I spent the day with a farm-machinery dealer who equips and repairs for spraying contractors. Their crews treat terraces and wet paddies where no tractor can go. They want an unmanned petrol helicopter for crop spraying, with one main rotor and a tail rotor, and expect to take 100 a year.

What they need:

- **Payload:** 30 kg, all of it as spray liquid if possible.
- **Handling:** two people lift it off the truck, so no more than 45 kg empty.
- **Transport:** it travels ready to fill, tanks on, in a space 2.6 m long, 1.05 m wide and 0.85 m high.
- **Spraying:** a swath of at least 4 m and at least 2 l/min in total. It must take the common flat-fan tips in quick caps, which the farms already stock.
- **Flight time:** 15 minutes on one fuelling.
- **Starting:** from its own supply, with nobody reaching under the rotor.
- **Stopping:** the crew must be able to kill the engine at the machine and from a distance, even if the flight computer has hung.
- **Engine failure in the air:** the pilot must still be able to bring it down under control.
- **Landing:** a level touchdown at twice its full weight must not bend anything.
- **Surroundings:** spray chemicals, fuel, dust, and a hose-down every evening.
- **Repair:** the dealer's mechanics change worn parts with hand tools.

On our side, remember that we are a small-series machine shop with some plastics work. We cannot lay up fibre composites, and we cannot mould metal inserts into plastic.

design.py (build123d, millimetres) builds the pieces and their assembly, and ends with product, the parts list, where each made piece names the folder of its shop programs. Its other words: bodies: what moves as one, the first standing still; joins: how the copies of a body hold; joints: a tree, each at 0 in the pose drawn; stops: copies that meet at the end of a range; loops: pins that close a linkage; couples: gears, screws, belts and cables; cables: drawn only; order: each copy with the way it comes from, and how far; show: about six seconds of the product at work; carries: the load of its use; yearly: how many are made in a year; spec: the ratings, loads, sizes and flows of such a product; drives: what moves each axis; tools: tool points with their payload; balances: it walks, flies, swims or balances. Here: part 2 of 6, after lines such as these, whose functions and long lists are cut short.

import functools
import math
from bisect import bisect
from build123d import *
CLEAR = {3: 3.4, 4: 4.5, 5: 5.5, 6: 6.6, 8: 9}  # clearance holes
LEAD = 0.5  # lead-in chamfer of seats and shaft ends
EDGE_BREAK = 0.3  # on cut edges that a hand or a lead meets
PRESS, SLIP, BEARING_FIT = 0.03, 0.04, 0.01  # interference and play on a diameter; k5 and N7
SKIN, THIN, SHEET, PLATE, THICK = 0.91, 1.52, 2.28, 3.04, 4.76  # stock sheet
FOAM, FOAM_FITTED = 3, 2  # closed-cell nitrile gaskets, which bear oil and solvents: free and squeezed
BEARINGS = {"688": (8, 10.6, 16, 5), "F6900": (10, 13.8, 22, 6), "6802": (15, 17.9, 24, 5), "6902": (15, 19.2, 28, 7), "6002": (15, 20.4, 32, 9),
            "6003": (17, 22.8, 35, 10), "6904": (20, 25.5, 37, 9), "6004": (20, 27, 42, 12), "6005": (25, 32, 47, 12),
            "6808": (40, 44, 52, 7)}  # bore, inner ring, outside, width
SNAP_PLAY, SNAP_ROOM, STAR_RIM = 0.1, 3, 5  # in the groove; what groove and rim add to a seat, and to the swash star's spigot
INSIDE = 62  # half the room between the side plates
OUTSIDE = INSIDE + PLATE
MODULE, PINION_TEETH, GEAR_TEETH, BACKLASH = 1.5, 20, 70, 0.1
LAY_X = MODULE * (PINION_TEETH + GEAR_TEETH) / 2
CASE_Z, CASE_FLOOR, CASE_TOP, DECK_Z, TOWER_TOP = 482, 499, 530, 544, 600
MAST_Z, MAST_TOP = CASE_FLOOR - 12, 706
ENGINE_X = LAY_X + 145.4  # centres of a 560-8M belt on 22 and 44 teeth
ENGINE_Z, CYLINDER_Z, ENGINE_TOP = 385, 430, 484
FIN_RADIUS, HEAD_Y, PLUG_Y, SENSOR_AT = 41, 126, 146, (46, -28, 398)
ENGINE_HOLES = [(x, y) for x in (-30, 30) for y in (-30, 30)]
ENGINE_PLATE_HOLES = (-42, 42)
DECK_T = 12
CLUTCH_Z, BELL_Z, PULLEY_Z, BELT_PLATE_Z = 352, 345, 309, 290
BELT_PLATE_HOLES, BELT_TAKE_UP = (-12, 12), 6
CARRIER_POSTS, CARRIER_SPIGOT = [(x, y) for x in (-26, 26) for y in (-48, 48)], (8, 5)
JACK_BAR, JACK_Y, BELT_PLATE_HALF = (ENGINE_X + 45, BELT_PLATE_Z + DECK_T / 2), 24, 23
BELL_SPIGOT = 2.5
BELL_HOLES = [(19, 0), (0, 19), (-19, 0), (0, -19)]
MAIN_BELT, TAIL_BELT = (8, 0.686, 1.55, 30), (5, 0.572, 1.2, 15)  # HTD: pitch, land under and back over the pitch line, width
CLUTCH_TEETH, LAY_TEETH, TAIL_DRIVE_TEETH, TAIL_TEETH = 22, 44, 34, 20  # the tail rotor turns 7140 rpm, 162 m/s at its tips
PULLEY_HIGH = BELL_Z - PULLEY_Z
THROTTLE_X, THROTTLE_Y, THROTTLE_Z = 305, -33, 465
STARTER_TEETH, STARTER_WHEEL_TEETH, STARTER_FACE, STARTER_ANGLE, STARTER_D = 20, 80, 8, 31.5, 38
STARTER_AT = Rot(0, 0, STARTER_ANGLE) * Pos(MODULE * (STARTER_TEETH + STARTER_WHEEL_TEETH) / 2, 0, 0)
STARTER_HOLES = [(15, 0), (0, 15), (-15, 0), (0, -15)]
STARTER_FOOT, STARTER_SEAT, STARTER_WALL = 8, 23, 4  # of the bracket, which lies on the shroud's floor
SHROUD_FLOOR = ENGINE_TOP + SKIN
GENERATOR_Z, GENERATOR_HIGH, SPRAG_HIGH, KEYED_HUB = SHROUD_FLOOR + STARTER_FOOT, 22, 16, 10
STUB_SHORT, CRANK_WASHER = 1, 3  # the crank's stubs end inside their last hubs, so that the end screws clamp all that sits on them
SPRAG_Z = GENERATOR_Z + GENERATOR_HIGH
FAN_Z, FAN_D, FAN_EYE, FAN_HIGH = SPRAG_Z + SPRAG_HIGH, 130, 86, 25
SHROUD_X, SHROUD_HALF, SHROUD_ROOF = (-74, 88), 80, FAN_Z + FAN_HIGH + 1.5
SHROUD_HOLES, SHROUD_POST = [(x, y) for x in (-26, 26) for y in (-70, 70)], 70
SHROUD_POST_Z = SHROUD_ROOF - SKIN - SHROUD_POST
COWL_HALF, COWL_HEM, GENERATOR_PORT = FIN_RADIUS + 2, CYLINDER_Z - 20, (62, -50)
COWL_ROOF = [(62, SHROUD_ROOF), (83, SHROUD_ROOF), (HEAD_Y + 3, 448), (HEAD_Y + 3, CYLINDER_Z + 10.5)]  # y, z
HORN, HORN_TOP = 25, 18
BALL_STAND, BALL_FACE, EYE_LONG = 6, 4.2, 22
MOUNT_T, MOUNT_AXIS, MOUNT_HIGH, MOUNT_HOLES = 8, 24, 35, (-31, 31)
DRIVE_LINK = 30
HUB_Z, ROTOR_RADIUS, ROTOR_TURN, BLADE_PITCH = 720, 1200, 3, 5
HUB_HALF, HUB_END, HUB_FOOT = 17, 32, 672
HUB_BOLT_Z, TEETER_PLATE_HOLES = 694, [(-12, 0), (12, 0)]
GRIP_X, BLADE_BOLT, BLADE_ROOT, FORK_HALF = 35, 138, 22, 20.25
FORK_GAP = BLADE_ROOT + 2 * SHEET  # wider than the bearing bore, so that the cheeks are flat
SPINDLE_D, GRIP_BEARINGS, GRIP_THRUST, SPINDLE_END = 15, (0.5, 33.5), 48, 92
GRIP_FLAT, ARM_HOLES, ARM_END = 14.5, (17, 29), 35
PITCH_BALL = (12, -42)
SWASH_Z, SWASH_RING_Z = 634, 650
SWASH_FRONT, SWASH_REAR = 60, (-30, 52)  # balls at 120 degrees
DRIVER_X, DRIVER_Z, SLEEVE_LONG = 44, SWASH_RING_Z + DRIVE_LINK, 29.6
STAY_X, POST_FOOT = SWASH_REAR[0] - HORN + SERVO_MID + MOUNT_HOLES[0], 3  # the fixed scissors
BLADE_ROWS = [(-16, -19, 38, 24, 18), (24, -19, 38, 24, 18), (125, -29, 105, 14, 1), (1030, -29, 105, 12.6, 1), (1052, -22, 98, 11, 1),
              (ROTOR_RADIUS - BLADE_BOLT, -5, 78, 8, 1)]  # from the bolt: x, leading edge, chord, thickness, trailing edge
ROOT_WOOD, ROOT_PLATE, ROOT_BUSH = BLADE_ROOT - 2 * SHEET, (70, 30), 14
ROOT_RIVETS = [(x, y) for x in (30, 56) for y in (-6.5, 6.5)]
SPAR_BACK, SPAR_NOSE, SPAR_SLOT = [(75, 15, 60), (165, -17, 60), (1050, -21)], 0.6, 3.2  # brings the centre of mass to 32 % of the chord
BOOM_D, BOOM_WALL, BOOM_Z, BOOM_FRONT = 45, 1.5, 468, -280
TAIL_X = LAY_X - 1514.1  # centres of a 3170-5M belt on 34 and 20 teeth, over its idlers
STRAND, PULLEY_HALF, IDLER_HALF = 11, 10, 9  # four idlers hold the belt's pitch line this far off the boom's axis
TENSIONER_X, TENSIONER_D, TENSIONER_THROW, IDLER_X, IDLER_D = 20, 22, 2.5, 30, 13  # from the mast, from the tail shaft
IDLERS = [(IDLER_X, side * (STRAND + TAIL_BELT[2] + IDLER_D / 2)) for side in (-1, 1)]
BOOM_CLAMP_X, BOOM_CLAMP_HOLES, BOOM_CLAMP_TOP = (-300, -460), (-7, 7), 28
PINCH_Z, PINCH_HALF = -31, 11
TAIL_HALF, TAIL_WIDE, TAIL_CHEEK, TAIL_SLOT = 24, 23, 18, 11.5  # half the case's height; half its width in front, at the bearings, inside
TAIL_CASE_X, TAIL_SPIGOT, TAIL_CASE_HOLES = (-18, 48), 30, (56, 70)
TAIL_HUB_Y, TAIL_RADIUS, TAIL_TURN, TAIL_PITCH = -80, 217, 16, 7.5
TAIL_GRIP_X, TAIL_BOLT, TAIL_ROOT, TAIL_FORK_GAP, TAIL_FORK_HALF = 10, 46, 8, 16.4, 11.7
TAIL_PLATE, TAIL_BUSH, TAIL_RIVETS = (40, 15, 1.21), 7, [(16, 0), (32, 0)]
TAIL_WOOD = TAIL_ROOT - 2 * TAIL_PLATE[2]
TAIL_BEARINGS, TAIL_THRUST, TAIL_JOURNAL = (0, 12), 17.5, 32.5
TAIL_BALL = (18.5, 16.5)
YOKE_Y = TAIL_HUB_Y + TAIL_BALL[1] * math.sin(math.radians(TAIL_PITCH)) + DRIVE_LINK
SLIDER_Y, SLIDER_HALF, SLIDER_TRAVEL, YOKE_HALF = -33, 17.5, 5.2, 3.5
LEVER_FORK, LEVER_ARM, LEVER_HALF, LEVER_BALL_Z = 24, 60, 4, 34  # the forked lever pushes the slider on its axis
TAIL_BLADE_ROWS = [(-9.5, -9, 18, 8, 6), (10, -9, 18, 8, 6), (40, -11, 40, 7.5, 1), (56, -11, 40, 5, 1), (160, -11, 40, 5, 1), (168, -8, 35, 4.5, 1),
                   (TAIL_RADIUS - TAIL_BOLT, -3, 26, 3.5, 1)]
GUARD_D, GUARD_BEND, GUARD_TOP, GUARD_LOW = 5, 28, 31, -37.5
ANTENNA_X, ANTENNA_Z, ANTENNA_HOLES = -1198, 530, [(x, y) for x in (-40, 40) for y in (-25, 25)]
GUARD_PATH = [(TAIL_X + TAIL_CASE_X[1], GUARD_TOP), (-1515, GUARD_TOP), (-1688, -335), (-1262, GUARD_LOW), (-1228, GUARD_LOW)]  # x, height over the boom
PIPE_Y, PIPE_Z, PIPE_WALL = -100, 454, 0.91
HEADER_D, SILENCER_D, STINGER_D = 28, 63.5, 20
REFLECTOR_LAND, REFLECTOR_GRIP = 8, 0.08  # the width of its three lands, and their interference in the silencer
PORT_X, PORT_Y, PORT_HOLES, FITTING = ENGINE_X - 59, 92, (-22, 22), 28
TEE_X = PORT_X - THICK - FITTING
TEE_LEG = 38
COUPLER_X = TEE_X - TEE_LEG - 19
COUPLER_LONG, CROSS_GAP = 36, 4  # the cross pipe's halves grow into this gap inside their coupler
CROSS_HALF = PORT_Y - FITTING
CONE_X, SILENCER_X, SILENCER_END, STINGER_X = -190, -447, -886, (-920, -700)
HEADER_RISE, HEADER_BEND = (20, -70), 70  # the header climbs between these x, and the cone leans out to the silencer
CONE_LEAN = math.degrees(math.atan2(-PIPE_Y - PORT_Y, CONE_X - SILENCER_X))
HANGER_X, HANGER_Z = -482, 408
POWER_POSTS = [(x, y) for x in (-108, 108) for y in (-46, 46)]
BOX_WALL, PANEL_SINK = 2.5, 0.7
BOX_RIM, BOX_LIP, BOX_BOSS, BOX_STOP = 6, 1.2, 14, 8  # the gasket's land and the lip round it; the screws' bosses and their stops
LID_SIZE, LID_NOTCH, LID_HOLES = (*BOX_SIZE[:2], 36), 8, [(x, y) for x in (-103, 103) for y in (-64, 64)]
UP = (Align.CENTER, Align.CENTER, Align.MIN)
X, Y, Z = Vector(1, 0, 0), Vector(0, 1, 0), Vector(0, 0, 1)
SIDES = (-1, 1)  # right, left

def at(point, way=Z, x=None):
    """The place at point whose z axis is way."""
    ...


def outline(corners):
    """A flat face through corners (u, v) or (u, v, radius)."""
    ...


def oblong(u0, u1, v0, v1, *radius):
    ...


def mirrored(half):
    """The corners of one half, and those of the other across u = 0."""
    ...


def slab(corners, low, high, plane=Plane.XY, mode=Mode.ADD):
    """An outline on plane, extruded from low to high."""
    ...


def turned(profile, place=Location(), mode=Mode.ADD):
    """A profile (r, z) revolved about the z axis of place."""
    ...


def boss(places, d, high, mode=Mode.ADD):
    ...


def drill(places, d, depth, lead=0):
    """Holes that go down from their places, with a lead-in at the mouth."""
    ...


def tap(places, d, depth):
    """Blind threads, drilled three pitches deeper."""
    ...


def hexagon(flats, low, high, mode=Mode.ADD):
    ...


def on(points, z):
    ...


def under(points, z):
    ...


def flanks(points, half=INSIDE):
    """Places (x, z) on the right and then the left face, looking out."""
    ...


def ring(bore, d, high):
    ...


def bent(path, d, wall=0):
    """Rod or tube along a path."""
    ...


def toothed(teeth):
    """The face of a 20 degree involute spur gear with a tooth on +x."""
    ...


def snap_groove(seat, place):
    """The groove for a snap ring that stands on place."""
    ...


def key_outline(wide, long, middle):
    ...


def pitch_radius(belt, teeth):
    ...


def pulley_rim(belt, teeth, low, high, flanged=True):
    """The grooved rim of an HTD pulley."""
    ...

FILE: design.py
def make_tail_pulley():
    with BuildPart() as pulley:
        pulley_rim(TAIL_BELT, TAIL_TEETH, -PULLEY_HALF, PULLEY_HALF)
        drill([(0, 0, PULLEY_HALF)], 10, 2 * PULLEY_HALF)
        drill([at((0, 20, 0), Y)], 3, 40)
    return pulley.part


def make_idler_roller(bore, d):
    with BuildPart() as roller:
        turned(oblong(bore / 2 + 0.03, d / 2, -IDLER_HALF, IDLER_HALF))
    return roller.part


def make_tensioner_hub():
    """Turned by its hexagon about its screw, it sets the tail belt's tension."""
    top, end = CASE_Z - BOOM_Z, IDLER_HALF + 0.1
    with BuildPart() as hub:
        turned([(0, -IDLER_HALF - 2), (8, -IDLER_HALF - 2), (8, -end), (6, -end), (6, end), (0, end)])
        hexagon(17, end, top)
        drill([(TENSIONER_THROW, 0, top)], 5.1, 2 * top)
    return hub.part


def make_idler_hub():
    half = [(2, TAIL_SLOT - 0.1), (3.2, TAIL_SLOT - 0.1), (3.2, IDLER_HALF + 0.1), (2.75, IDLER_HALF + 0.1)]
    with BuildPart() as hub:
        turned(half + [(r, -z) for r, z in reversed(half)])
    return hub.part


def make_main_belt():
    """Its back and cords, from the layshaft to the crank."""
    centres = ENGINE_X - LAY_X
    with BuildPart() as belt:
        for over, mode in ((MAIN_BELT[2], Mode.ADD), (-MAIN_BELT[1], Mode.SUBTRACT)):
            a, b = (pitch_radius(MAIN_BELT, teeth) + over for teeth in (LAY_TEETH, CLUTCH_TEETH))
            s = (a - b) / centres
            c = math.sqrt(1 - s * s)
            with BuildSketch():
                with BuildLine():
                    rear = ThreePointArc((a * s, a * c), (-a, 0), (a * s, -a * c))
                    front = ThreePointArc((centres + b * s, -b * c), (centres + b, 0), (centres + b * s, b * c))
                    Line(rear @ 1, front @ 0)
                    Line(front @ 1, rear @ 0)
                make_face()
            extrude(amount=MAIN_BELT[3] / 2, both=True, mode=mode)
    return belt.part


def belt_bight(teeth, reach, idler, plane):
    """The tail belt round a pulley at the plane's origin, as far as two idlers that stand reach along its x."""
    _, land, back, wide = TAIL_BELT
    r, bend = pitch_radius(TAIL_BELT, teeth), idler / 2 + back
    slope = math.asin((r + bend) / math.hypot(reach, STRAND + bend)) - math.atan2(STRAND + bend, reach)
    normal = Vector(math.sin(slope), math.cos(slope))
    for over, mode in ((back, Mode.ADD), (-land, Mode.SUBTRACT)):
        leaves, meets, edges = normal * (r + over), Vector(reach, STRAND + bend) - normal * (bend - over), []
        for side in SIDES:
            edges += [Edge.make_tangent_arc((reach, side * (STRAND + over)), -X, (meets.X, side * meets.Y)), Edge.make_line((meets.X, side * meets.Y), (leaves.X, side * leaves.Y))]
        edges += [Edge.make_three_point_arc(leaves, (-r - over, 0), (leaves.X, -leaves.Y)), Edge.make_line((reach, STRAND + over), (reach, -STRAND - over))]
        extrude(plane * Face(Wire.combine(edges, 1e-6)[0]), wide / 2, both=True, mode=mode)


def make_tail_belt():
    """Its back and cords, with a quarter turn between the tensioners and the tail's idlers."""
    _, land, back, wide = TAIL_BELT
    front, rear = TENSIONER_X - LAY_X, TAIL_X + IDLER_X - LAY_X
    section = outline(oblong(-land, back, -wide / 2, wide / 2))

    def strand(side, share):
        turn, middle = share * math.pi / 2, (front + (rear - front) * share, side * STRAND * (1 - share), side * STRAND * share)
        return Plane(middle, x_dir=(0, side * math.cos(turn), side * math.sin(turn)), z_dir=X) * section

    with BuildPart() as belt:
        belt_bight(TAIL_DRIVE_TEETH, -front, TENSIONER_D, Plane((0, 0, 0), -X, Z))
        belt_bight(TAIL_TEETH, IDLER_X, IDLER_D, Plane((TAIL_X - LAY_X, 0, 0), X, Y))
        for side in SIDES:
            loft([strand(side, k / 6) for k in range(7)])
    return belt.part


def bearing_plate(size, corners):
    """Holds a shaft's lower end against the belt's pull."""
    _, _, d, wide = BEARINGS[size]
    slab(corners, 0, DECK_T)
    drill([(0, 0, DECK_T)], d - BEARING_FIT, wide, LEAD)
    drill([(0, 0, DECK_T)], d - 5, DECK_T)
    tap(flanks([(x, DECK_T / 2) for x in BELT_PLATE_HOLES]), 5, 11)


def carrier_seats(places):
    drill(places, CARRIER_SPIGOT[0], CARRIER_SPIGOT[1] + 1)
    drill(places, CLEAR[5], DECK_T)


def make_lay_plate():
    with BuildPart() as plate:
        bearing_plate("6002", oblong(-BELT_PLATE_HALF, BELT_PLATE_HALF, -INSIDE, INSIDE, 3))
        for side in SIDES:
            slab(oblong(-16, 16, side * 33 - 11, side * 33 + 11, 7), 0, DECK_T, mode=Mode.SUBTRACT)
    return plate.part


def make_crank_plate():
    end = [(BELT_PLATE_HALF, 34, 7), (33, 40, 5), (33, INSIDE, 5)]
    with BuildPart() as plate:
        bearing_plate("6902", mirrored([(x, -y, r) for x, y, r in reversed(end)] + end))
        carrier_seats(on(CARRIER_POSTS, DECK_T))
        tap([at((BELT_PLATE_HALF, side * JACK_Y, DECK_T / 2), X) for side in SIDES], 5, 16)
        for side in SIDES:
            slab(oblong(-17, -1, side * 32 - 12, side * 32 + 12, 7), 0, DECK_T, mode=Mode.SUBTRACT)
    return plate.part


def make_carrier_post():
    (d, spigot), half = CARRIER_SPIGOT, (ENGINE_Z - BELT_PLATE_Z) / 2 - DECK_T
    r, tip = (d - SLIP) / 2, half + spigot
    end = [(0, tip), (r - 0.3, tip), (r, tip - 0.3), (r, half), (5.7, half), (6, half - 0.3)]
    with BuildPart() as post:
        turned(end + [(u, -z) for u, z in reversed(end)])
        tap([(0, 0, tip), at((0, 0, -tip), -Z)], 5, 11)
    return post.part


# ---------------------------------------------------------------- engine and clutch
def make_engine_plate():
    mount = [(p.position.X - ENGINE_X, p.position.Y) for p in MOUNT_SCREWS[6:]]
    with BuildPart() as plate:
        slab([(-52, -INSIDE, 3), (52, -INSIDE, 3), (52, -14, 10), (122, -14, 5), (122, 4, 5), (52, 4, 10), (52, INSIDE, 3), (-52, INSIDE, 3)], 0, DECK_T)
        drill([(0, 0, DECK_T)], 44, DECK_T, LEAD)
        drill(on(ENGINE_HOLES, DECK_T), CLEAR[6], DECK_T)
        drill(on(mount, DECK_T), 4, DECK_T)
        carrier_seats(under(CARRIER_POSTS, 0))
        for side in SIDES:
            slab(oblong(-16, 16, side * 42 - 13, side * 42 + 13, 9), 0, DECK_T, mode=Mode.SUBTRACT)
        tap(flanks([(x, DECK_T / 2) for x in ENGINE_PLATE_HOLES]), 5, 11)
    return plate.part


def make_engine():
    """A two-stroke flat twin with plug caps, crank sensor, carburettor and air filter; the origin is the middle of its mounting face."""
    axis, top, intake, port = CYLINDER_Z - ENGINE_Z, ENGINE_TOP - ENGINE_Z, THROTTLE_Z - ENGINE_Z, PORT_X - ENGINE_X
    fins = [p for y in range(52, HEAD_Y - 2, 8) for r in [min(FIN_RADIUS, HEAD_Y + 20 - y)] for p in ((28, y), (r, y), (r, y + 2.5), (28, y + 2.5))]
    posts = SHROUD_POST_Z - ENGINE_Z
    with BuildPart() as engine:
        slab(oblong(-40, 40, -40, 40, 10), 0, top)
        boss([(0, 0, -8), (0, 0, top)], 44 - SLIP, 8)
        boss([(0, 0, top)], 28 - SLIP, 13)
        for side in SIDES:
            turned([(0, 38), (33, 38), (33, 46), (28, 46), *fins, (19, HEAD_Y), (9, HEAD_Y), (9, PLUG_Y, 4), (0, PLUG_Y)], at((0, 0, axis), Y * side))
            slab(oblong(side * PORT_Y - 17, side * PORT_Y + 17, axis - 29, axis + 29, 13), port, port + 13, Plane.YZ)
            boss([at((port, side * PORT_Y, axis), X)], HEADER_D + 3, 40)
            drill([at((port, side * PORT_Y, axis), -X)], HEADER_D - 2, 30)
            drill([at((port, side * PORT_Y, axis + z), -X) for z in PORT_HOLES], 5, 13)
        boss(on(SHROUD_HOLES, axis + 24), 9, posts - axis - 24)
        drill(on(SHROUD_HOLES, posts), 4, 10)
        boss([Pos(0, 0, -ENGINE_Z) * at(SENSOR_AT, -X)], 10, 8)
        turned([(0, 38), (17, 38), (17, 128), (25, 128), (25, 156, 5), (0, 156)], at((0, 0, intake), X))
        drill([at((THROTTLE_X - ENGINE_X, -18, intake), -Y)], 5 + SLIP, 29)
        drill([(0, 0, top + 13)], 20 + SLIP, top + 21)
        drill(under(ENGINE_HOLES, 0), 6, 16)
        drill(on(ENGINE_HOLES, top), 4, 10)
    return engine.part


CRANK_ENDS = [at((0, 0, BELT_PLATE_Z + DECK_T - 7 + STUB_SHORT - ENGINE_Z), -Z), at((0, 0, FAN_Z + KEYED_HUB - STUB_SHORT - ENGINE_Z))]


def make_crankshaft():
    (low, top), shoulder, step = (end.position.Z for end in CRANK_ENDS), CLUTCH_Z + 12 - ENGINE_Z, SPRAG_Z - KEYED_HUB - ENGINE_Z
    with BuildPart() as crank:
        turned([(0, low), (7, low), (7.5, low + LEAD), (7.5, shoulder), (10, shoulder), (10, step), (7.5, step), (7.5, top - LEAD), (7, top), (0, top)])
        slab(key_outline(5, 12, shoulder - 6), 4.5, 9, Plane.YZ, Mode.SUBTRACT)
        slab(key_outline(5, 32, (step + top + STUB_SHORT) / 2), 4.5, 9, Plane.YZ, Mode.SUBTRACT)
        drill(CRANK_ENDS, 6, 18)
    return crank.part


def make_throttle_lever():
    with BuildPart() as lever:
        boss([(0, 0, -20)], 5, 33)
        slab(oblong(-5, HORN + 4.5, -4.5, 4.5, 4), 12, HORN_TOP)
        drill([(HORN, 0, HORN_TOP)], 4, 6)
    return lever.part


def crank_bore(low, high):
    """A hub's bore on the crank, with the way for its key 5 x 5."""
    drill([(0, 0, high)], 15, high - low, LEAD)
    slab(oblong(0, 9.8, -2.5, 2.5), low, high, mode=Mode.SUBTRACT)


def make_generator_stator():
    with BuildPart() as stator:
        slab(oblong(-37, 37, -37, 37, 7), 0, 3)
        boss([(0, 0, 3)], 64, GENERATOR_HIGH - 7)
        drill([(0, 0, GENERATOR_HIGH)], 28, GENERATOR_HIGH)
        drill(on(ENGINE_HOLES, 3), CLEAR[4], 3)
    return stator.part


def make_generator_rotor():
    top, hub = GENERATOR_HIGH, GENERATOR_HIGH - KEYED_HUB
    with BuildPart() as rotor:
        turned([(0, hub), (13, hub), (13, top - 3.5), (32.5, top - 3.5), (32.5, 6), (37, 6), (37, top), (0, top)])
        crank_bore(hub, top)
    return rotor.part


def make_starter_bracket():
    """Lies under the generator, on the crankcase's pilot; the starter hangs in its tower."""
    high, r = STARTER_SEAT + STARTER_WALL, STARTER_D / 2 + 3
    top, reach = STARTER_AT * Pos(0, 0, high), STARTER_AT.position.length
    with BuildPart() as bracket:
        with BuildSketch() as foot:
            RectangleRounded(74, 74, 7)
            with Locations(Rot(0, 0, STARTER_ANGLE) * Pos(reach / 2, 0)):
                SlotCenterToCenter(reach, 2 * r)
            fillet(foot.vertices().filter_by(lambda v: v.X > 0 and v.Y > -20 and Vector(v).length < 45), 10)
        extrude(amount=STARTER_FOOT)
        boss([STARTER_AT], 2 * r, high)
        drill([STARTER_AT * Pos(0, 0, STARTER_SEAT)], STARTER_D + 0.5, STARTER_SEAT)
        drill([top], 22, high)
        drill([top * Pos(hole) for hole in STARTER_HOLES], CLEAR[4], high)
        drill(under([(0, 0)], 0), 44, STARTER_FOOT, LEAD)
        drill(on(ENGINE_HOLES, STARTER_FOOT), CLEAR[4], STARTER_FOOT)
    return bracket.part


def make_starter_stator():
    """Motor and planetary gearbox; the origin is the middle of the mounting face."""
    with BuildPart() as stator:
        turned([(0, -96), (STARTER_D / 2, -96, 2), (STARTER_D / 2, 0), (11 - SLIP / 2, 0), (11 - SLIP / 2, 3), (0, 3)])
        drill([(0, 0, 3)], 10 + SLIP, 23)
        drill(on(STARTER_HOLES, 0), 4, 8)
    return stator.part


STARTER_PINION_HIGH, STARTER_PIN = 17, 4.5


def make_starter_rotor():
    with BuildPart() as shaft:
        boss([(0, 0, -20)], 10, 20 + STARTER_WALL + STARTER_PINION_HIGH)
        drill([at((0, 5, STARTER_WALL + 1 + STARTER_PIN), Y)], 3, 10)
    return shaft.part


def starter_blank(teeth, bore, hub, high):
    """A hub with the teeth at its top."""
    r, tip = bore / 2, MODULE * (teeth / 2 + 1)
    return [(r, LEAD), (r + LEAD, 0), (hub / 2, 0), (hub / 2, high - STARTER_FACE), (tip, high - STARTER_FACE), (tip, high), (r + LEAD, high), (r, high - LEAD)]


STARTER_PINION, STARTER_WHEEL = (STARTER_TEETH, 10, 20, STARTER_PINION_HIGH), (STARTER_WHEEL_TEETH, 40 - 2 * PRESS, 56, SPRAG_HIGH - 2)


def starter_gear(teeth, bore, hub, high):
    extrude(Pos(0, 0, high - STARTER_FACE) * toothed(teeth), STARTER_FACE, dir=Z)
    drill([(0, 0, high)], hub, high)
    turned([(min(r, hub / 2 + 1), z) for r, z in starter_blank(teeth, bore, hub, high)])


def make_starter_pinion():
    with BuildPart() as pinion:
        starter_gear(*STARTER_PINION)
        drill([at((0, 10, STARTER_PIN), Y)], 3, 20)
    return pinion.part


def make_starter_wheel():
    with BuildPart() as wheel:
        starter_gear(*STARTER_WHEEL)
        drill([Pos(0, 0, STARTER_WHEEL[3]) * p for p in PolarLocations(41, 9)], 22, STARTER_FACE)
    return wheel.part


def make_sprag_inner():
    with BuildPart() as inner:
        turned([(0, 0), (14, 0), (14, 0.9), (13, 0.9), (13, SPRAG_HIGH - 0.9), (14, SPRAG_HIGH - 0.9), (14, SPRAG_HIGH), (0, SPRAG_HIGH)])
        crank_bore(0, SPRAG_HIGH)
    return inner.part


def make_fan():
    """Its blades lean back; it gives about 0.1 m3/s at 1 kPa."""
    with BuildPart() as fan:
        Cylinder(FAN_D / 2, 3, align=UP)
        for place in PolarLocations(FAN_D / 2 - 12, 12):
            slab(oblong(-12.5, 12.5, -1.25, 1.25, 1), 3, FAN_HIGH, Plane(place * Rot(0, 0, -30)))
        boss([(0, 0, 0)], 28, KEYED_HUB)
        crank_bore(0, KEYED_HUB)
    return fan.part


def make_shroud():
    """The fan's housing, upside down, with lapped corners; its only outlets lead into the cowls."""
    (rear, front), half, high = SHROUD_X, SHROUD_HALF, SHROUD_ROOF + SKIN - SHROUD_FLOOR
    with BuildPart() as shroud:
        for plane, across, along, lap in ((Plane.XZ, (front - rear) / 2, half, 0), (Plane.YZ, half, (front - rear) / 2, SKIN + 0.3)):
            middle, reach = Plane(Pos((rear + front) / 2, 0, 0) * plane.location), along - 2 * SKIN - 0.3
            slab(mirrored([(across, 0, 2 * SKIN), (across, high), (across - SKIN, high), (across - SKIN, SKIN, SKIN)]), -reach, reach, middle)
            for side in SIDES:
                slab(oblong(side * (across - SKIN), side * across, 3 * SKIN, high), lap - along, along - lap, middle)
        for side in SIDES:
            slab(oblong(0.5 - COWL_HALF, COWL_HALF - 0.5, side * (half - 2 * SKIN), side * half), 0, high, mode=Mode.SUBTRACT)
        drill([(0, 0, SKIN)], FAN_EYE, SKIN)
        drill(on(SHROUD_HOLES, SKIN), CLEAR[4], SKIN)
    return shroud.part


def make_fan_grille():
    """Keeps fingers off the fan: 4 mm slots between 1 mm bars, with a rib across the middle."""
    with BuildPart() as grille:
        boss([(0, 0, 0)], FAN_EYE + 10, SKIN)
        slab(oblong(-32, 32, -76, 76, 6), 0, SKIN)
        for x in range(-40, 41, 5):
            reach = math.sqrt((FAN_EYE / 2) ** 2 - (abs(x) + 2) ** 2)
            for side in SIDES:
                slab(oblong(x - 2, x + 2, side, side * reach), 0, SKIN, mode=Mode.SUBTRACT)
        drill(on(SHROUD_HOLES, SKIN), CLEAR[4], SKIN)
    return grille.part


def make_shroud_floor():
    """Shuts the housing from below, but for a notch over each cylinder."""
    (rear, front), notch = SHROUD_X, COWL_HALF + SKIN + 0.3
    left = [(front, SHROUD_HALF), (notch, SHROUD_HALF), (notch, 40), (-notch, 40), (-notch, SHROUD_HALF), (rear, SHROUD_HALF)]
    with BuildPart() as floor:
        slab(left + [(x, -y) for x, y in reversed(left)], 0, SKIN)
        drill([(0, 0, SKIN)], 44.5, SKIN)
        drill(on(ENGINE_HOLES, SKIN), CLEAR[4], SKIN)
        drill([STARTER_AT * Pos(0, 0, SKIN)], STARTER_D + 3, SKIN)
        drill(on([GENERATOR_PORT], SKIN), 10, SKIN)
    return floor.part


def make_floor_grommet():
    with BuildPart() as grommet:
        turned([(3, 1.5), (6.5, 1.5), (6.5, 0), (5, 0), (5, -SKIN), (6.5, -SKIN), (6.5, -SKIN - 1.5), (3, -SKIN - 1.5)])
    return grommet.part


def cowl_line(under):
    """The corners (y, z) of the cowl's roof, that far under its outside."""
    points = [Vector(p) for p in COWL_ROOF]
    normals = [(b - a).normalized().cross(Z) for a, b in zip(points, points[1:])]
    return [p + (a + b) * (under / (1 + a.dot(b))) for p, a, b in zip(points, normals[:1] + normals, normals + normals[-1:])]


def make_left_cowl():
    """Its two cheeks lie 2 mm off the fins, so that the air has to pass between them and over the head."""
    outer, inner, fold = (cowl_line(under) for under in (0, SKIN, 2 * SKIN))
    down = (outer[2] - outer[1]).normalized()
    start, long, half = outer[1] + down * 5, (outer[2] - outer[1]).length - 8, COWL_HALF + SKIN
    cheek = [(SHROUD_HALF + 0.3, fold[1].Y), *((p.X, p.Y) for p in fold[1:3]), (fold[2].X, CYLINDER_Z - 10), (HEAD_Y - 6, COWL_HEM), (60, COWL_HEM),
             (40.5, CYLINDER_Z - 4), (40.5, SHROUD_FLOOR - 0.3), (SHROUD_HALF + 0.3, SHROUD_FLOOR - 0.3)]
    with BuildPart() as cowl:
        slab([(p.X, p.Y, radius * (0 < k < 3)) for line, radius in ((outer, 2 * SKIN), (inner[::-1], SKIN)) for k, p in enumerate(line)], 2 * SKIN - half, half - 2 * SKIN, Plane.YZ)
        slab(mirrored([(half, 0, 2 * SKIN), (half, 4), (COWL_HALF, 4), (COWL_HALF, SKIN, SKIN)]), 0, long, Plane((0, start.X, start.Y), X, (0, down.X, down.Y)))
        for x in (-half, COWL_HALF):
            slab(cheek, x, x + SKIN, Plane.YZ)
        slab(oblong(PORT_Y - 16.5, PORT_Y + 16.5, COWL_HEM - 20, CYLINDER_Z + 16.5, 16), -half, -COWL_HALF, Plane.YZ, Mode.SUBTRACT)  # the exhaust port
        drill(on([hole for hole in SHROUD_HOLES if hole[1] > 0], SHROUD_ROOF), CLEAR[4], SKIN)
        drill([(0, 0, SHROUD_ROOF)], FAN_D + 3, SKIN)
    return cowl.part


def make_right_cowl():
    with BuildPart() as cowl:
        add(make_left_cowl().mirror(Plane.XZ))
    return cowl.part


def make_clutch():
    """One piece: two shoes hang on springing necks, and fly out 0.15 against the liner."""
    with BuildPart() as clutch:
        Cylinder(38, 12, align=UP)
        with BuildSketch():
            for turn in (0, 180):
                SlotArc(Edge.make_circle(21, start_angle=turn + 30, end_angle=turn + 165), 6)
                with Locations(Rot(0, 0, turn + 165) * Pos(31, 0)):
                    SlotCenterToCenter(20, 6)
                with Locations(Rot(0, 0, turn + 30) * Pos(26, 0)):
                    Circle(8.5)
        extrude(amount=12, mode=Mode.SUBTRACT)
        crank_bore(0, 12)
    return clutch.part


def make_clutch_bell():
    """Its spigot centres it in the pulley's bearing seat."""
    spigot, low = (28 - SLIP) / 2, 0.1 - BELL_SPIGOT
    with BuildPart() as bell:
        turned([(12, low), (spigot - 0.3, low), (spigot, low + 0.3), (spigot, 0), (41.5, 0), (42.5, 1), (42.5, 21), (40 + LEAD, 21), (40, 21 - LEAD), (40, 3), (12, 3)])
        drill(on(BELL_HOLES, 3), CLEAR[4], 3)
    return bell.part


def make_clutch_liner():
    bore, r = 76.3 / 2, (80 - SLIP) / 2
    with BuildPart() as liner:
        turned([(bore, 0), (r - LEAD, 0), (r, LEAD), (r, 17), (bore + LEAD, 17), (bore, 17 - LEAD)])
    return liner.part


def make_crank_collar():
    return ring(15.1, 19, CLUTCH_Z - BELL_Z + BELL_SPIGOT)


def make_crank_washer():
    return ring(CLEAR[6], 19, CRANK_WASHER)


def make_crank_spacer():
    return ring(15.1, 19, PULLEY_HIGH - 2 * (7 + BELL_SPIGOT))


# ---------------------------------------------------------------- exhaust
def make_exhaust_flange():
    with BuildPart() as flange:
        slab(oblong(-18, 18, -30, 30, 14), 0, THICK)
        drill([(0, 0, THICK)], HEADER_D - 2, THICK)
        drill([(0, y, THICK) for y in PORT_HOLES], CLEAR[5], THICK)
    return flange.part


def make_exhaust_tee():
    with BuildPart() as tee:
        for d, mode in ((HEADER_D, Mode.ADD), (HEADER_D - 2, Mode.SUBTRACT)):
            boss([at((-TEE_LEG, 0, 0), X)], d, TEE_LEG + FITTING, mode)
            boss([at((0, 0, 0), Y)], d - 0.1, FITTING, mode)
    return tee.part


def make_exhaust_elbow():
    with BuildPart() as elbow:
        bent(Edge.make_circle(FITTING, Plane((FITTING, -FITTING, 0)), 90, 180), HEADER_D, 1)
    return elbow.part


def make_exhaust_coupler():
    with BuildPart() as clip:
        add(ring(HEADER_D, HEADER_D + 6, COUPLER_LONG))
        slab(oblong(-5, 5, -28, -15, 1), 0, COUPLER_LONG)
        boss([at((-10, -23, z), X) for z in (8, 28)], 8.5, 20)
    return clip.part


def make_cross_pipe():
    """One half is welded to the tee and one to the elbow; they slide in the coupler's lining as they warm."""
    return ring(HEADER_D - 2, HEADER_D, CROSS_HALF - CROSS_GAP / 2)


def header_path(front=TEE_X - TEE_LEG - 2, rear=CONE_X - 2):
    """Flat; y is the height over the ports. Its end lies in the cone's mouth."""
    rise = PIPE_Z - CYLINDER_Z
    with BuildLine() as path:
        FilletPolyline((rear, rise), (HEADER_RISE[1], rise), (HEADER_RISE[0], 0), (front, 0), radius=HEADER_BEND)
    return path.wire()


def make_header():
    with BuildPart() as header:
        bent(header_path(), HEADER_D, 1)
    return header.part


def make_header_wrap():
    with BuildPart() as wrap:
        bent(header_path(COUPLER_X - 1, CONE_X + 4), HEADER_D + 6, 3)
    return wrap.part


def cone_profile(under=0):
    """The diffuser's outline (r, z), that far under its skin."""
    small, large, long = HEADER_D / 2 + PIPE_WALL + 0.05 - under, SILENCER_D / 2 - under, math.hypot(CONE_X - SILENCER_X, PIPE_Y + PORT_Y)
    return [(small, 0), (large, long)]


def make_cone_half():
    with BuildPart() as half:
        revolve(outline([(z, r) for r, z in cone_profile() + cone_profile(PIPE_WALL)[::-1]]), Axis.X, 180)
    return half.part


def make_silencer():
    """Its front end is mitred to the cone."""
    long = SILENCER_X - SILENCER_END
    with BuildPart() as tube:
        add(ring(SILENCER_D - 2, SILENCER_D, long + 5))
        split(bisect_by=Plane(Pos(0, 0, long) * Rot(0, CONE_LEAN, 0)), keep=Keep.BOTTOM)
    return tube.part


def make_silencer_end():
    return ring(STINGER_D + 0.2, SILENCER_D, THIN)


def make_reflector():
    """The pierced wall that sends the pressure wave back. Its lands spring the silencer's wall: they steady the stinger, and slide as it warms."""
    r = SILENCER_D / 2 - 1
    with BuildPart() as wall:
        Cylinder(r - 0.5, THIN, align=UP)
        with PolarLocations(r, 3, 30):
            Box(3, REFLECTOR_LAND, THIN, align=UP)
        Cylinder(r + REFLECTOR_GRIP / 2, THIN, align=UP, mode=Mode.INTERSECT)
        drill([Pos(0, 0, THIN) * p for p in PolarLocations(22, 6)], 8, THIN)
    return wall.part


def make_stinger():
    with BuildPart() as tube:
        add(ring(STINGER_D - 2, STINGER_D, STINGER_X[1] - STINGER_X[0]))
        chamfer(tube.edges().group_by(Axis.Z)[0], EDGE_BREAK)
        drill([at((0, STINGER_D, z), Y) for z in (90, 110, 130)], 8, 2 * STINGER_D)
    return tube.part


def make_pipe_band():
    """A cushioned P-clip; y points to the side plate."""
    reach = -PIPE_Y - OUTSIDE
    with BuildPart() as band:
        boss([at((-7.5, 0, 0), X)], SILENCER_D + 5, 15)
        slab(oblong(reach - 2.4, reach, HANGER_Z - PIPE_Z - 8, 0), -7.5, 7.5, Plane.YZ)
        drill([at((7.5, 0, 0), X)], SILENCER_D, 15)
        drill([at((0, reach, HANGER_Z - PIPE_Z), Y)], CLEAR[5], 3)
    return band.part


# ---------------------------------------------------------------- swashplate and head
def make_swash_ball():
    with BuildPart() as ball:
        Sphere(14.5)
        Box(30, 30, 16, mode=Mode.INTERSECT)
        drill([(0, 0, 8)], 20, 16)
    return ball.part


def make_swash_race():
    with BuildPart() as race:
        Cylinder(17.5, 12)
        Sphere(14.53, mode=Mode.SUBTRACT)
    return race.part

def make_swash_star():
    """The half that doesn't turn: three arms for the servo links, a tail for the fixed scissors."""
    rear, face, tail = SWASH_REAR[0], SWASH_REAR[1] - BALL_STAND, STAY_X + DRIVER_X + BALL_STAND
    seat, r = SWASH_RING_Z - SWASH_Z - 5, (40 - SLIP) / 2
    low, top = -6 - SNAP_ROOM, seat + 7 + STAR_RIM
    with BuildPart() as star:
        slab([(SWASH_FRONT + 6, BALL_STAND, 2), (SWASH_FRONT + 6, 19, 5), (8, 25, 20), (rear + 6, face, 1), (rear - 6, face, 1), (rear - 6, 30, 6), (-24, 16, 7), (tail, 6, 2),
              (tail, -6, 2), (-24, -16, 7), (rear - 6, -30, 6), (rear - 6, -face, 1), (rear + 6, -face, 1), (22, -19, 16), (28, BALL_STAND, 7)], -6, 5)
        turned([(0, low), (21, low), (21, 5), (21.8, 5), (21.8, seat), (r, seat), (r, top - LEAD), (r - LEAD, top), (0, top)])  # 6808
        drill(under([(0, 0)], low), 35 + SLIP, 6 - low, LEAD)  # GE20
        drill([(0, 0, top)], 32, top)
        snap_groove(40, Pos(0, 0, seat + 7))
        snap_groove(35, at((0, 0, -6), -Z))
        tap([Pos(0, 0, -SWASH_Z) * ball * Pos(0, 0, -BALL_STAND) for ball in STAR_BALLS], 4, 7.5)
    return star.part


def make_swash_ring():
    lug, nose = -PITCH_BALL[1] - BALL_STAND, DRIVER_X - BALL_STAND
    with BuildPart() as swash:
        slab([(nose, -6, 3), (nose, 6, 3), (24, 27, 25), (-5, lug, 6), (-19, lug, 3), (-35, 6, 25), (-26, -26, 25), (5, -lug, 6), (19, -lug, 3)], -5 - SNAP_ROOM, 5)
        drill(under([(0, 0)], -5 - SNAP_ROOM), 52 + SLIP, 7 + SNAP_ROOM, LEAD)  # 6808
        snap_groove(52, at((0, 0, -5), -Z))
        drill([(0, 0, 5)], 48, 10)
        tap([ball * Pos(0, 0, -BALL_STAND) for ball in RING_BALLS], 4, 7)
    return swash.part


def make_scissor_post():
    """Bridges the rear servo mounts, and carries the scissors that keep the star from turning."""
    pivot, half = SWASH_Z - DRIVE_LINK - DECK_Z - MOUNT_HIGH, MOUNTS[2].position.Y
    with BuildPart() as post:
        slab([(-half - 5, 0), (half + 5, 0), (half + 5, POST_FOOT), (HUB_HALF, POST_FOOT, 3), (HUB_HALF, pivot + 5, 1),
              (5, pivot + 5, 3), (-8, POST_FOOT, 6), (-half - 5, POST_FOOT)], -5, 5)
        drill([at((side * half, 0, 0), -Y) for side in SIDES], CLEAR[4], POST_FOOT)
        drill([at((HUB_HALF, pivot, 0), X)], 3, HUB_HALF)
    return post.part


def make_scissor_arm():
    """The long half of a pair of scissors, cranked from the flank of hub or post to its link."""
    with BuildPart() as arm:
        slab([(-5, HUB_HALF + 0.1), (19, HUB_HALF + 0.1, 4), (33, 3, 4), (DRIVER_X + 5, 3), (DRIVER_X + 5, 9),
              (36, 9, 4), (22, HUB_HALF + 5.9, 4), (-5, HUB_HALF + 5.9)], -4.5, 4.5)
        drill([at((0, HUB_HALF + 6, 0), Y)], 4.02, 6)
        drill([at((DRIVER_X, 9, 0), Y)], 3, 6)
    return arm.part


def make_hub():
    foot = HUB_FOOT - HUB_Z
    with BuildPart() as hub:
        slab(mirrored([(HUB_HALF, -20), (HUB_HALF, 20, 12)]), -HUB_HALF, HUB_HALF, Plane.YZ)
        slab(oblong(-HUB_HALF, HUB_HALF, -HUB_HALF, HUB_HALF, 10), foot, -20)
        boss([at((-HUB_END, 0, 0), X)], 33, 2 * HUB_END)
        drill([at((HUB_END, 0, 0), X)], SPINDLE_D + 2, 2 * HUB_END)
        drill([at((side * HUB_END, 0, 0), X * side) for side in SIDES], 24, 13, LEAD)  # dampers
        drill(under([(0, 0)], foot), 20 - SLIP / 2, MAST_TOP - HUB_FOOT, LEAD)
        drill([at((0, HUB_HALF, HUB_BOLT_Z - HUB_Z), Y)], 8, 2 * HUB_HALF)
        drill(flanks(TEETER_PLATE_HOLES, HUB_HALF), 3, HUB_HALF)
        drill(flanks([(0, 0)], HUB_HALF), 4, HUB_HALF)
        drill([at((0, HUB_HALF, DRIVER_Z - HUB_Z), Y)], 3, HUB_HALF)
    return hub.part


def make_teeter_plate():
    with BuildPart() as plate:
        slab(oblong(-HUB_HALF, HUB_HALF, -7.5, 7.5, 7), 0, THIN)
        drill([(0, 0, THIN)], CLEAR[4], THIN)
        drill(on(TEETER_PLATE_HOLES, THIN), CLEAR[3], THIN)
    return plate.part


def make_spindle():
    """The needles run on it; the thrust bearings sit on its ends."""
    end, step, r = SPINDLE_END, GRIP_X + GRIP_THRUST - 2, SPINDLE_D / 2
    half = [(0, end), (6 - LEAD, end), (6, end - LEAD), (6, step + 1.5), (r, step)]
    with BuildPart() as spindle:
        turned(half + [(u, -z) for u, z in reversed(half)])
        tap([(0, 0, end), at((0, 0, -end), -Z)], 6, 15)
        drill([at((0, r, 0), Y)], CLEAR[4], 2 * r)  # the teeter screws' tips
    return spindle.part


def make_damper_washer():
    return ring(SPINDLE_D + 0.1, 23.5, 1.9)


NEEDLE_BEARING_BORE = 15  # shaft diameter, inside the needles
NEEDLE_BEARING_OD = 21  # outside diameter, once pressed in
NEEDLE_BEARING_L = 12  # width
NEEDLE_BEARING_NEEDLE = 2  # needle diameter
NEEDLE_BEARING_N = 20  # needles
NEEDLE_BEARING_WALL = 1.0  # cup wall


def make_needle_bearing_cup():
    with BuildPart() as cup:
        Cylinder(NEEDLE_BEARING_OD / 2, NEEDLE_BEARING_L)
        fillet(cup.edges().filter_by(GeomType.CIRCLE), 0.8 * NEEDLE_BEARING_WALL)  # drawn and rolled over
        Cylinder(NEEDLE_BEARING_OD / 2 - NEEDLE_BEARING_WALL, NEEDLE_BEARING_L - 2 * NEEDLE_BEARING_WALL, mode=Mode.SUBTRACT)
        Cylinder(NEEDLE_BEARING_BORE / 2 + 0.2 * NEEDLE_BEARING_NEEDLE, NEEDLE_BEARING_L, mode=Mode.SUBTRACT)  # the lips keep the cage in
    return Pos(0, 0, NEEDLE_BEARING_L / 2) * cup.part


def make_needle_bearing_needles():
    middle, room = (NEEDLE_BEARING_BORE + NEEDLE_BEARING_NEEDLE) / 2, NEEDLE_BEARING_L - 2 * NEEDLE_BEARING_WALL
    with BuildPart() as needles:
        Cylinder(middle + 0.25 * NEEDLE_BEARING_NEEDLE, room - 0.2)  # the cage
        Cylinder(middle - 0.2 * NEEDLE_BEARING_NEEDLE, room, mode=Mode.SUBTRACT)
        with PolarLocations(middle, NEEDLE_BEARING_N):
            Cylinder(NEEDLE_BEARING_NEEDLE / 2 - 0.01, room - 0.4 * NEEDLE_BEARING_NEEDLE - 0.6)
    return Pos(0, 0, NEEDLE_BEARING_L / 2) * needles.part


def make_grip_end_washer():
    return ring(CLEAR[6], 20, 3)


GREASE_PORT = at((0, 16, sum(ARM_HOLES) / 2), Y)  # between the needle bearings


def grip_blank():
    end, r = BLADE_BOLT - GRIP_X + 16.5, (21 - PRESS) / 2  # two HK1512, R6, and a 51101
    inner, outer, face = GRIP_BEARINGS[0] + 12, GRIP_BEARINGS[1], GRIP_THRUST - 2
    return [(r, 0.3), (r + 0.3, 0), (15, 0), (16, 1), (16, 56), (23.5, 72), (23.5, end), (13.2, end), (13.2, face), (r + 0.3, face), (r, face - 0.3),
            (r, outer), (9, outer), (9, inner), (r, inner)]


def make_grip():
    """z runs along the blade, -y to its leading edge."""
    bolt = BLADE_BOLT - GRIP_X
    with BuildPart() as grip:
        turned(grip_blank())
        slab(mirrored([(16.5, 0), (16.5, bolt + 16.5, 16)]), -FORK_HALF, FORK_HALF, Plane.YZ, Mode.INTERSECT)
        slab(oblong(-FORK_GAP / 2, FORK_GAP / 2, bolt - 30, bolt + 30, 5), -25, 25, Plane.XZ, Mode.SUBTRACT)
        slab(oblong(-20, 20, 0, ARM_END + 1), GRIP_FLAT, 20, Plane.XZ, Mode.SUBTRACT)
        drill([at((0, -GRIP_FLAT, z), -Y) for z in ARM_HOLES], 4, 10)
        drill([GREASE_PORT], 4, 10)
        drill([at((FORK_HALF, 0, bolt), X)], 10, 2 * FORK_HALF)
    return grip.part


def make_pitch_arm():
    x, face = PITCH_BALL[0], PITCH_BALL[1] + BALL_STAND
    with BuildPart() as arm:
        slab([(x - 6, face, 1), (x + 9, face, 6), (GRIP_X + 2, -GRIP_FLAT - 6.5, 5), (GRIP_X + ARM_END, -GRIP_FLAT - 6.5, 2),
              (GRIP_X + ARM_END, -GRIP_FLAT), (GRIP_X + 0.5, -GRIP_FLAT),
              (x + 12, -23, 5), (x - 6, -23, 3)], -6, 6)
        tap([at((x, face, 0), -Y)], 4, 7.5)
        drill([at((GRIP_X + z, -GRIP_FLAT, 0), Y) for z in ARM_HOLES], CLEAR[4], 7)
    return arm.part


def aerofoil(x, leading, chord, thick, tail):
    """A symmetric four-digit NACA section with a blunt trailing edge."""
    shares = [(k / 10) ** 2 for k in range(11)]
    half = [(leading + chord * s, 5 * thick * (0.2969 * s ** 0.5 - 0.126 * s - 0.3516 * s ** 2 + 0.2843 * s ** 3 - 0.1036 * s ** 4) + tail * s / 2) for s in shares]
    points = [(x, y, z) for y, z in half[:0:-1]] + [(x, y, -z) for y, z in half]
    return Face(Wire([Edge.make_spline(points, parameters=list(range(len(points)))), Edge.make_line(points[-1], points[0])]))


def blade(rows, root, hole, rivets, d):
    with BuildPart() as part:
        loft([aerofoil(*row) for row in rows], ruled=True)
        Box(3 * ROTOR_RADIUS, 300, root, mode=Mode.INTERSECT)
        drill([(0, 0, root / 2)], hole, root)
        drill(on(rivets, root / 2), d + 0.1, root)
    return part.part


def root_plate(corners, thick, hole, rivets, d):
    """Bonded and riveted to each face of a blade's root"""
    with BuildPart() as plate:
        slab(corners, 0, thick)
        drill([(0, 0, thick)], hole, thick)
        drill(on(rivets, thick), d + 0.1, thick, 0.3 * d)
    return plate.part


def main_blade_blank():
    return blade(BLADE_ROWS, ROOT_WOOD, ROOT_BUSH, ROOT_RIVETS, 4)


def spar_room():
    """What a saw takes out of the blade's middle plane, from the leading edge."""
    root, (_, wide, _), (_, narrow) = BLADE_ROWS[0][0] - 60, SPAR_BACK[0], SPAR_BACK[-1]
    return [(root, -200), (root, wide), *SPAR_BACK, (ROTOR_RADIUS, narrow), (ROTOR_RADIUS, -200)]


def make_main_blade():
    with BuildPart() as part:
        add(main_blade_blank())
        slab(spar_room(), -SPAR_SLOT / 2, SPAR_SLOT / 2, mode=Mode.SUBTRACT)
    return part.part


def make_blade_spar():
    """One strip from the bolt to the tip: it carries the blade's pull of 8 kN, weights it, and is its leading edge"""
    nose = [(x, leading + SPAR_NOSE) for x, leading, *_ in BLADE_ROWS]
    with BuildPart() as spar:
        slab([*nose, (nose[-1][0], 50), (nose[0][0], 50)], 0, PLATE)
        slab(spar_room(), 0, PLATE, mode=Mode.INTERSECT)
        drill([(0, 0, PLATE)], ROOT_BUSH, PLATE)
        drill(on(ROOT_RIVETS, PLATE), 4.1, PLATE)
    return spar.part


def make_root_plate():
    (end, wide), heel = ROOT_PLATE, BLADE_ROWS[0][0]
    return root_plate([(heel, -wide / 2, 6), (end, -wide / 2, 13), (end, wide / 2, 13), (heel, wide / 2, 6)], SHEET, ROOT_BUSH, ROOT_RIVETS, 4)


def make_blade_bush():
    return ring(10 + SLIP, ROOT_BUSH - SLIP, FORK_GAP - 0.4)


def make_blade_washer():
    return ring(ROOT_BUSH + 0.2, ROOT_PLATE[1], SHEET)


# ---------------------------------------------------------------- boom and tail
def make_boom():
    """z runs forward from its rear end."""
    with BuildPart() as boom:
        add(ring(BOOM_D - 2 * BOOM_WALL, BOOM_D, BOOM_FRONT - TAIL_X - TAIL_CASE_X[1]))
        drill([at((BOOM_D, 0, x - TAIL_CASE_X[1]), X) for x in TAIL_CASE_HOLES], CLEAR[4], 2 * BOOM_D)
        drill([at((BOOM_D, 0, x - TAIL_X - TAIL_CASE_X[1]), X) for x in BOOM_CLAMP_X], 4.1, BOOM_D)  # the clamps' locating screws
    return boom.part


def pinch_ring(upper, thick):
    """A collar for the boom, slit through a lug below; upper is the right half of the rest of its outline."""
    slab(mirrored([(PINCH_HALF, -42, 3), (PINCH_HALF, -25.5, 2), (27, -15, 20), *upper]), -thick / 2, thick / 2)
    drill([(0, 0, thick / 2)], BOOM_D, thick, LEAD)
    slab(oblong(-2, 2, -45, 0), -thick / 2, thick / 2, mode=Mode.SUBTRACT)
    drill([at((-PINCH_HALF, PINCH_Z, 0), -X)], CLEAR[4], PINCH_HALF)
    drill([at((PINCH_HALF, PINCH_Z, 0), X)], 4, PINCH_HALF)


def make_boom_clamp():
    with BuildPart() as clamp:
        pinch_ring([(INSIDE, -13), (INSIDE, 13), (27, 15, 8), (14, BOOM_CLAMP_TOP, 14)], 10)
        drill([at((0, BOOM_CLAMP_TOP, 0), Y)], 4, BOOM_CLAMP_TOP)
        tap([at((side * INSIDE, y, 0), X * side) for side in SIDES for y in BOOM_CLAMP_HOLES], 4, 11)
    return clamp.part


def make_power_clamp():
    with BuildPart() as clamp:
        pinch_ring([(28, 0, 4), (53, 0, 2), (53, 10, 2), (26, 10, 4), (15, 27, 16)], 10)
        drill([at((y, 10, 0), Y) for _, y in POWER_POSTS[:2]], CLEAR[4], 10)
    return clamp.part


def make_antenna_clamp():
    top, horn = ANTENNA_Z - BOOM_Z, ANTENNA_HOLES[1][1]
    with BuildPart() as clamp:
        pinch_ring([(27, 14, 20), (22, 38, 30), (horn + 4, top - 12, 8), (horn + 4, top), (horn - 5, top), (16, 38, 30), (17, 22, 3), (0, 30, 22)], 8)
        drill([(0, GUARD_LOW, 4)], GUARD_D, 8)
        tap([at((side * horn, top, 0), Y) for side in SIDES], 3, 7)
    return clamp.part


def make_antenna_plate():
    with BuildPart() as plate:
        slab(mirrored([(48, -33, 6), (44, 0, 60), (48, 33, 6)]), 0, SHEET)
        drill(on(ANTENNA_HOLES, SHEET), CLEAR[3], SHEET)
    return plate.part


def make_antenna_pad():
    return ring(20, 74, 6)


def make_antenna():
    with BuildPart() as puck:
        turned([(0, 0), (31, 0), (30, 14, 7), (0, 17)])
    return puck.part


def guard_path():
    with BuildLine() as path:
        FilletPolyline(*[(x - TAIL_X, z) for x, z in GUARD_PATH], radius=GUARD_BEND)
    return path.wire()


def make_tail_guard():
    with BuildPart() as guard:
        bent(guard_path(), GUARD_D)
    return guard.part


def make_tail_case():
    """The origin lies on the tail shaft; it is open behind and below for pulley, idlers and belt."""
    (rear, front), half, lug = TAIL_CASE_X, TAIL_HALF, LEVER_FORK - LEVER_HALF
    end, spigot, slot = front + TAIL_SPIGOT, BOOM_D / 2 - BOOM_WALL - 0.1, IDLER_X + 10
    with BuildPart() as case:
        slab(mirrored([(TAIL_WIDE, -half, 3), (TAIL_WIDE, 23, 3), (7, 40, 4)]), rear, front, Plane.YZ)
        for side in SIDES:
            slab(oblong(rear, lug, side * TAIL_CHEEK, side * TAIL_WIDE), -half, 40, mode=Mode.SUBTRACT)
        slab(oblong(-1, slot, half, 60, 7), -30, 30, Plane.XZ, Mode.SUBTRACT)  # leaves two lugs for the guard
        slab(oblong(lug, LEVER_FORK + LEVER_HALF, SLIDER_Y - LEVER_HALF, 0), -SLIDER_HALF, SLIDER_HALF)
        turned([(0, front), (spigot, front), (spigot, end - 1), (spigot - 1, end), (0, end)], at((0, 0, 0), X))
        drill([at((end, 0, 0), X)], 34, end - slot + 4)
        slab(oblong(2 * rear, slot, -TAIL_SLOT, TAIL_SLOT, 6.6), -half, 20, mode=Mode.SUBTRACT)
        slab(oblong(IDLER_X - 10, slot, -TAIL_SLOT, TAIL_SLOT, 6.6), 20, 40, mode=Mode.SUBTRACT)
        drill([at((0, -TAIL_CHEEK, 0), -Y)], 22 - BEARING_FIT, 2 * TAIL_CHEEK, LEAD)  # F6900
        drill([at((x, TAIL_WIDE, z), Y) for x, z in IDLERS], 3.98, 2 * TAIL_WIDE)
        tap([at((LEVER_FORK, SLIDER_Y, side * SLIDER_HALF), Z * side) for side in SIDES], 3, 6.5)
        drill([at((rear, 0, GUARD_TOP), -X)], GUARD_D + 0.1, front - rear)
        drill([(-10, 0, 40)], 4, 40 - GUARD_TOP)
        drill([(x, 0, half) for x in TAIL_CASE_HOLES], 4, 2 * half)
        drill([TAIL.inverse() * p * Pos(0, 0, -5) for p in TAIL_MOUNT_SCREWS], 4, TAIL_WIDE)
    return case.part


def make_tail_shaft():
    """z points out to the rotor, from the middle of the case."""
    end, face = 10 - TAIL_HUB_Y, TAIL_CHEEK + 1.5
    with BuildPart() as shaft:
        turned([(0, -face), (5 - LEAD, -face), (5, LEAD - face), (5, face), (6.5, face), (6.5, face + 1.5), (5, face + 1.5), (5, end - LEAD), (5 - LEAD, end), (0, end)])
        tap(under([(0, 0)], -face), 4, 10)
        drill([at((0, 5, z), Y) for z in (0, -TAIL_HUB_Y)], 3, 10)
    return shaft.part


def make_tail_hub():
    end = TAIL_JOURNAL
    half = [(0, end), (3.7, end), (4, end - 0.3), (4, TAIL_GRIP_X), (5.2, TAIL_GRIP_X), (5.2, 9), (9, 9), (10, 8)]
    with BuildPart() as hub:
        turned(half + [(r, -z) for r, z in reversed(half)])
        drill([at((10, 0, 0), X)], 10.02, 20)
        drill([at((0, 10, 0), Y)], 3, 20)
        tap([(0, 0, end), at((0, 0, -end), -Z)], 4, 10)
    return hub.part


def tail_grip_blank():
    end, seat, r = TAIL_BOLT - TAIL_GRIP_X + 7, TAIL_BEARINGS[1], (16 - BEARING_FIT) / 2  # two 688 and an F8-16M
    return [(r, 0.3), (r + 0.3, 0), (10.5, 0), (11, LEAD), (11, 16), (13, 23), (13, end - 1.5), (11.5, end), (r + 0.3, end), (r, end - 0.3), (r, seat), (6.2, seat), (6.2, 5), (r, 5)]


def make_tail_grip():
    """z runs along the blade, -y to its leading edge."""
    bolt = TAIL_BOLT - TAIL_GRIP_X
    with BuildPart() as grip:
        turned(tail_grip_blank())
        slab(oblong(-TAIL_FORK_HALF, TAIL_FORK_HALF, BALL_STAND - TAIL_BALL[1], 14), 0, 2 * bolt, mode=Mode.INTERSECT)
        slab(oblong(-TAIL_FORK_GAP / 2, TAIL_FORK_GAP / 2, bolt - 13, 2 * bolt, 4.2), -14, 14, Plane.XZ, Mode.SUBTRACT)
        drill([at((0, -11, TAIL_BALL[0] - TAIL_GRIP_X), -Y)], 4, 11)
        drill([at((TAIL_FORK_HALF, 0, bolt), X)], 5, 2 * TAIL_FORK_HALF)
    return grip.part


def make_tail_grip_spacer():
    return ring(8.1, 10.4, TAIL_BEARINGS[1] - 5)


def make_tail_blade():
    return blade(TAIL_BLADE_ROWS, TAIL_WOOD, TAIL_BUSH, TAIL_RIVETS, 3)


def make_tail_root_plate():
    """A pair of these takes the blade's pull of 1.35 kN from the wood to the bush."""
    end, wide, thick = TAIL_PLATE
    return root_plate(oblong(TAIL_BLADE_ROWS[0][0], end, -wide / 2, wide / 2, 6), thick, TAIL_BUSH, TAIL_RIVETS, 3)


def make_tail_blade_bush():
    return ring(5, TAIL_BUSH - SLIP, TAIL_FORK_GAP - 0.3)


def make_tail_blade_washer():
    return ring(TAIL_BUSH, TAIL_PLATE[1], (TAIL_FORK_GAP - TAIL_ROOT) / 2)


SLEEVE_GROOVE = SLIDER_Y - YOKE_Y + YOKE_HALF


def sleeve_blank():
    bore, seat, nose, end = (10 + SLIP) / 2, (15 + BEARING_FIT) / 2, (15 - SLIP) / 2, SLEEVE_GROOVE + SNAP_ROOM
    return [(bore, -4.5), (8.8, -4.5), (8.8, -2.5), (seat, -2.5), (seat, 2), (nose, 2.5), (nose, end - 0.3), (nose - 0.3, end), (bore, end)]  # 6802


def make_slider_sleeve():
    """Turns with the tail shaft and slides on it; the origin is the middle of the slider ring."""
    with BuildPart() as sleeve:
        turned(sleeve_blank())
        snap_groove(15, Pos(0, 0, SLEEVE_GROOVE))
    return sleeve.part


def make_slider_ring():
    with BuildPart() as slider:
        slab(oblong(-15, 15, -SLIDER_HALF, SLIDER_HALF, 11), -4, 5)
        drill([(0, 0, 5)], 24 + SLIP, 7.5, LEAD)  # 6802
        drill([(0, 0, 5)], 21.5, 9)
        snap_groove(24, Pos(0, 0, 2.5))
        drill([at((0, SLIDER_HALF, 0), Y)], 3, 2 * SLIDER_HALF)
    return slider.part


def make_tail_lever():
    """The origin lies on its pivot and y points up; the slider's two pins run in the slots of its fork."""
    inner, outer, seat, tip = SLIDER_HALF + 0.1, SLIDER_HALF + 5.9, LEVER_BALL_Z - BALL_STAND, -LEVER_FORK - 6
    with BuildPart() as lever:
        slab([(tip, -outer, 1), (15, -outer, 7), (18, 12, 10), (LEVER_ARM + 5, seat - 10, 2), (LEVER_ARM + 5, seat, 1), (24, seat, 10), (10, outer, 10), (tip, outer, 1),
              (tip, inner), (9, inner, 3.5), (9, -inner, 3.5), (tip, -inner)], -LEVER_HALF, LEVER_HALF)
        drill([at((0, outer, 0), Y)], 4.02, 2 * outer)
        slab(oblong(-LEVER_FORK - 3, -LEVER_FORK + 2.4, -2.02, 2.02, 2), -outer, outer, Plane.XZ, Mode.SUBTRACT)
        drill([at((LEVER_ARM, seat, 0), Y)], 4, 14)
    return lever.part


def make_tail_yoke():
    face, foot = TAIL_BALL[0] - 3, YOKE_Y - SLIDER_Y + 2.5
    half = [(face, 9, 2), (face, TAIL_BALL[1] + 4, 1), (4, TAIL_BALL[1] + 4, 4), (-12, 8, 10)]
    with BuildPart() as yoke:
        slab(half + [(-x, -y, r) for x, y, r in half], -YOKE_HALF, YOKE_HALF)
        boss([(0, 0, foot)], 17.6, -foot)
        drill(under([(0, 0)], foot), 15, YOKE_HALF - foot, 0.3)
        tap([at((side * face, side * TAIL_BALL[1], 0), X * side) for side in SIDES], 3, 6.5)
    return yoke.part


# ---------------------------------------------------------------- boxes and boards
def box_outline(size, radius, inset=0):
    x, y = size[0] / 2 - inset, size[1] / 2 - inset
    return oblong(-x, x, -y, y, radius - inset)


def box_rim(size, radius, inset, low, high):
    """A frame from inset to the inner edge of the gasket's land."""
    outer, inner = (outline(box_outline(size, radius, by)).outer_wire() for by in (inset, BOX_RIM))
    extrude(Pos(0, 0, low) * Face(outer, [inner]), high - low, dir=Z)


def lid_body(size, radius, notched, wall=0):
    """With wall, the room inside."""
    with BuildPart() as body:
        slab(box_outline(size, radius, wall), 0, size[2] - wall)
        chamfer(body.edges().group_by(Axis.Z)[-1], 5 - 0.6 * wall)
        if notched:
            drill(on([corner[:2] for corner in box_outline(size, 0)], size[2] - wall), 2 * (19 + wall), LID_NOTCH)
    return body.part


def sealed_lid(size, radius, holes, notched=False):
    """Screwed down on its lip and on the stops of its bosses, it squeezes the gasket by a third."""
    add(lid_body(size, radius, notched))
    add(lid_body(size, radius, notched, BOX_WALL), mode=Mode.SUBTRACT)
    box_rim(size, radius, BOX_LIP, 0, 5)
    boss(on(holes, 0), BOX_BOSS, size[2] - LID_NOTCH - 1)
    slab(box_outline(size, radius, BOX_LIP), 0, FOAM_FITTED, mode=Mode.SUBTRACT)
    boss(on(holes, 0), BOX_STOP, FOAM_FITTED)


def lid_gasket(size, radius, holes):
    with BuildPart() as gasket:
        box_rim(size, radius, BOX_LIP + 0.2, 0, FOAM)
        boss(on(holes, 0), BOX_BOSS - 1, FOAM)
        drill(on(holes, FOAM), BOX_STOP, FOAM)
    return gasket.part
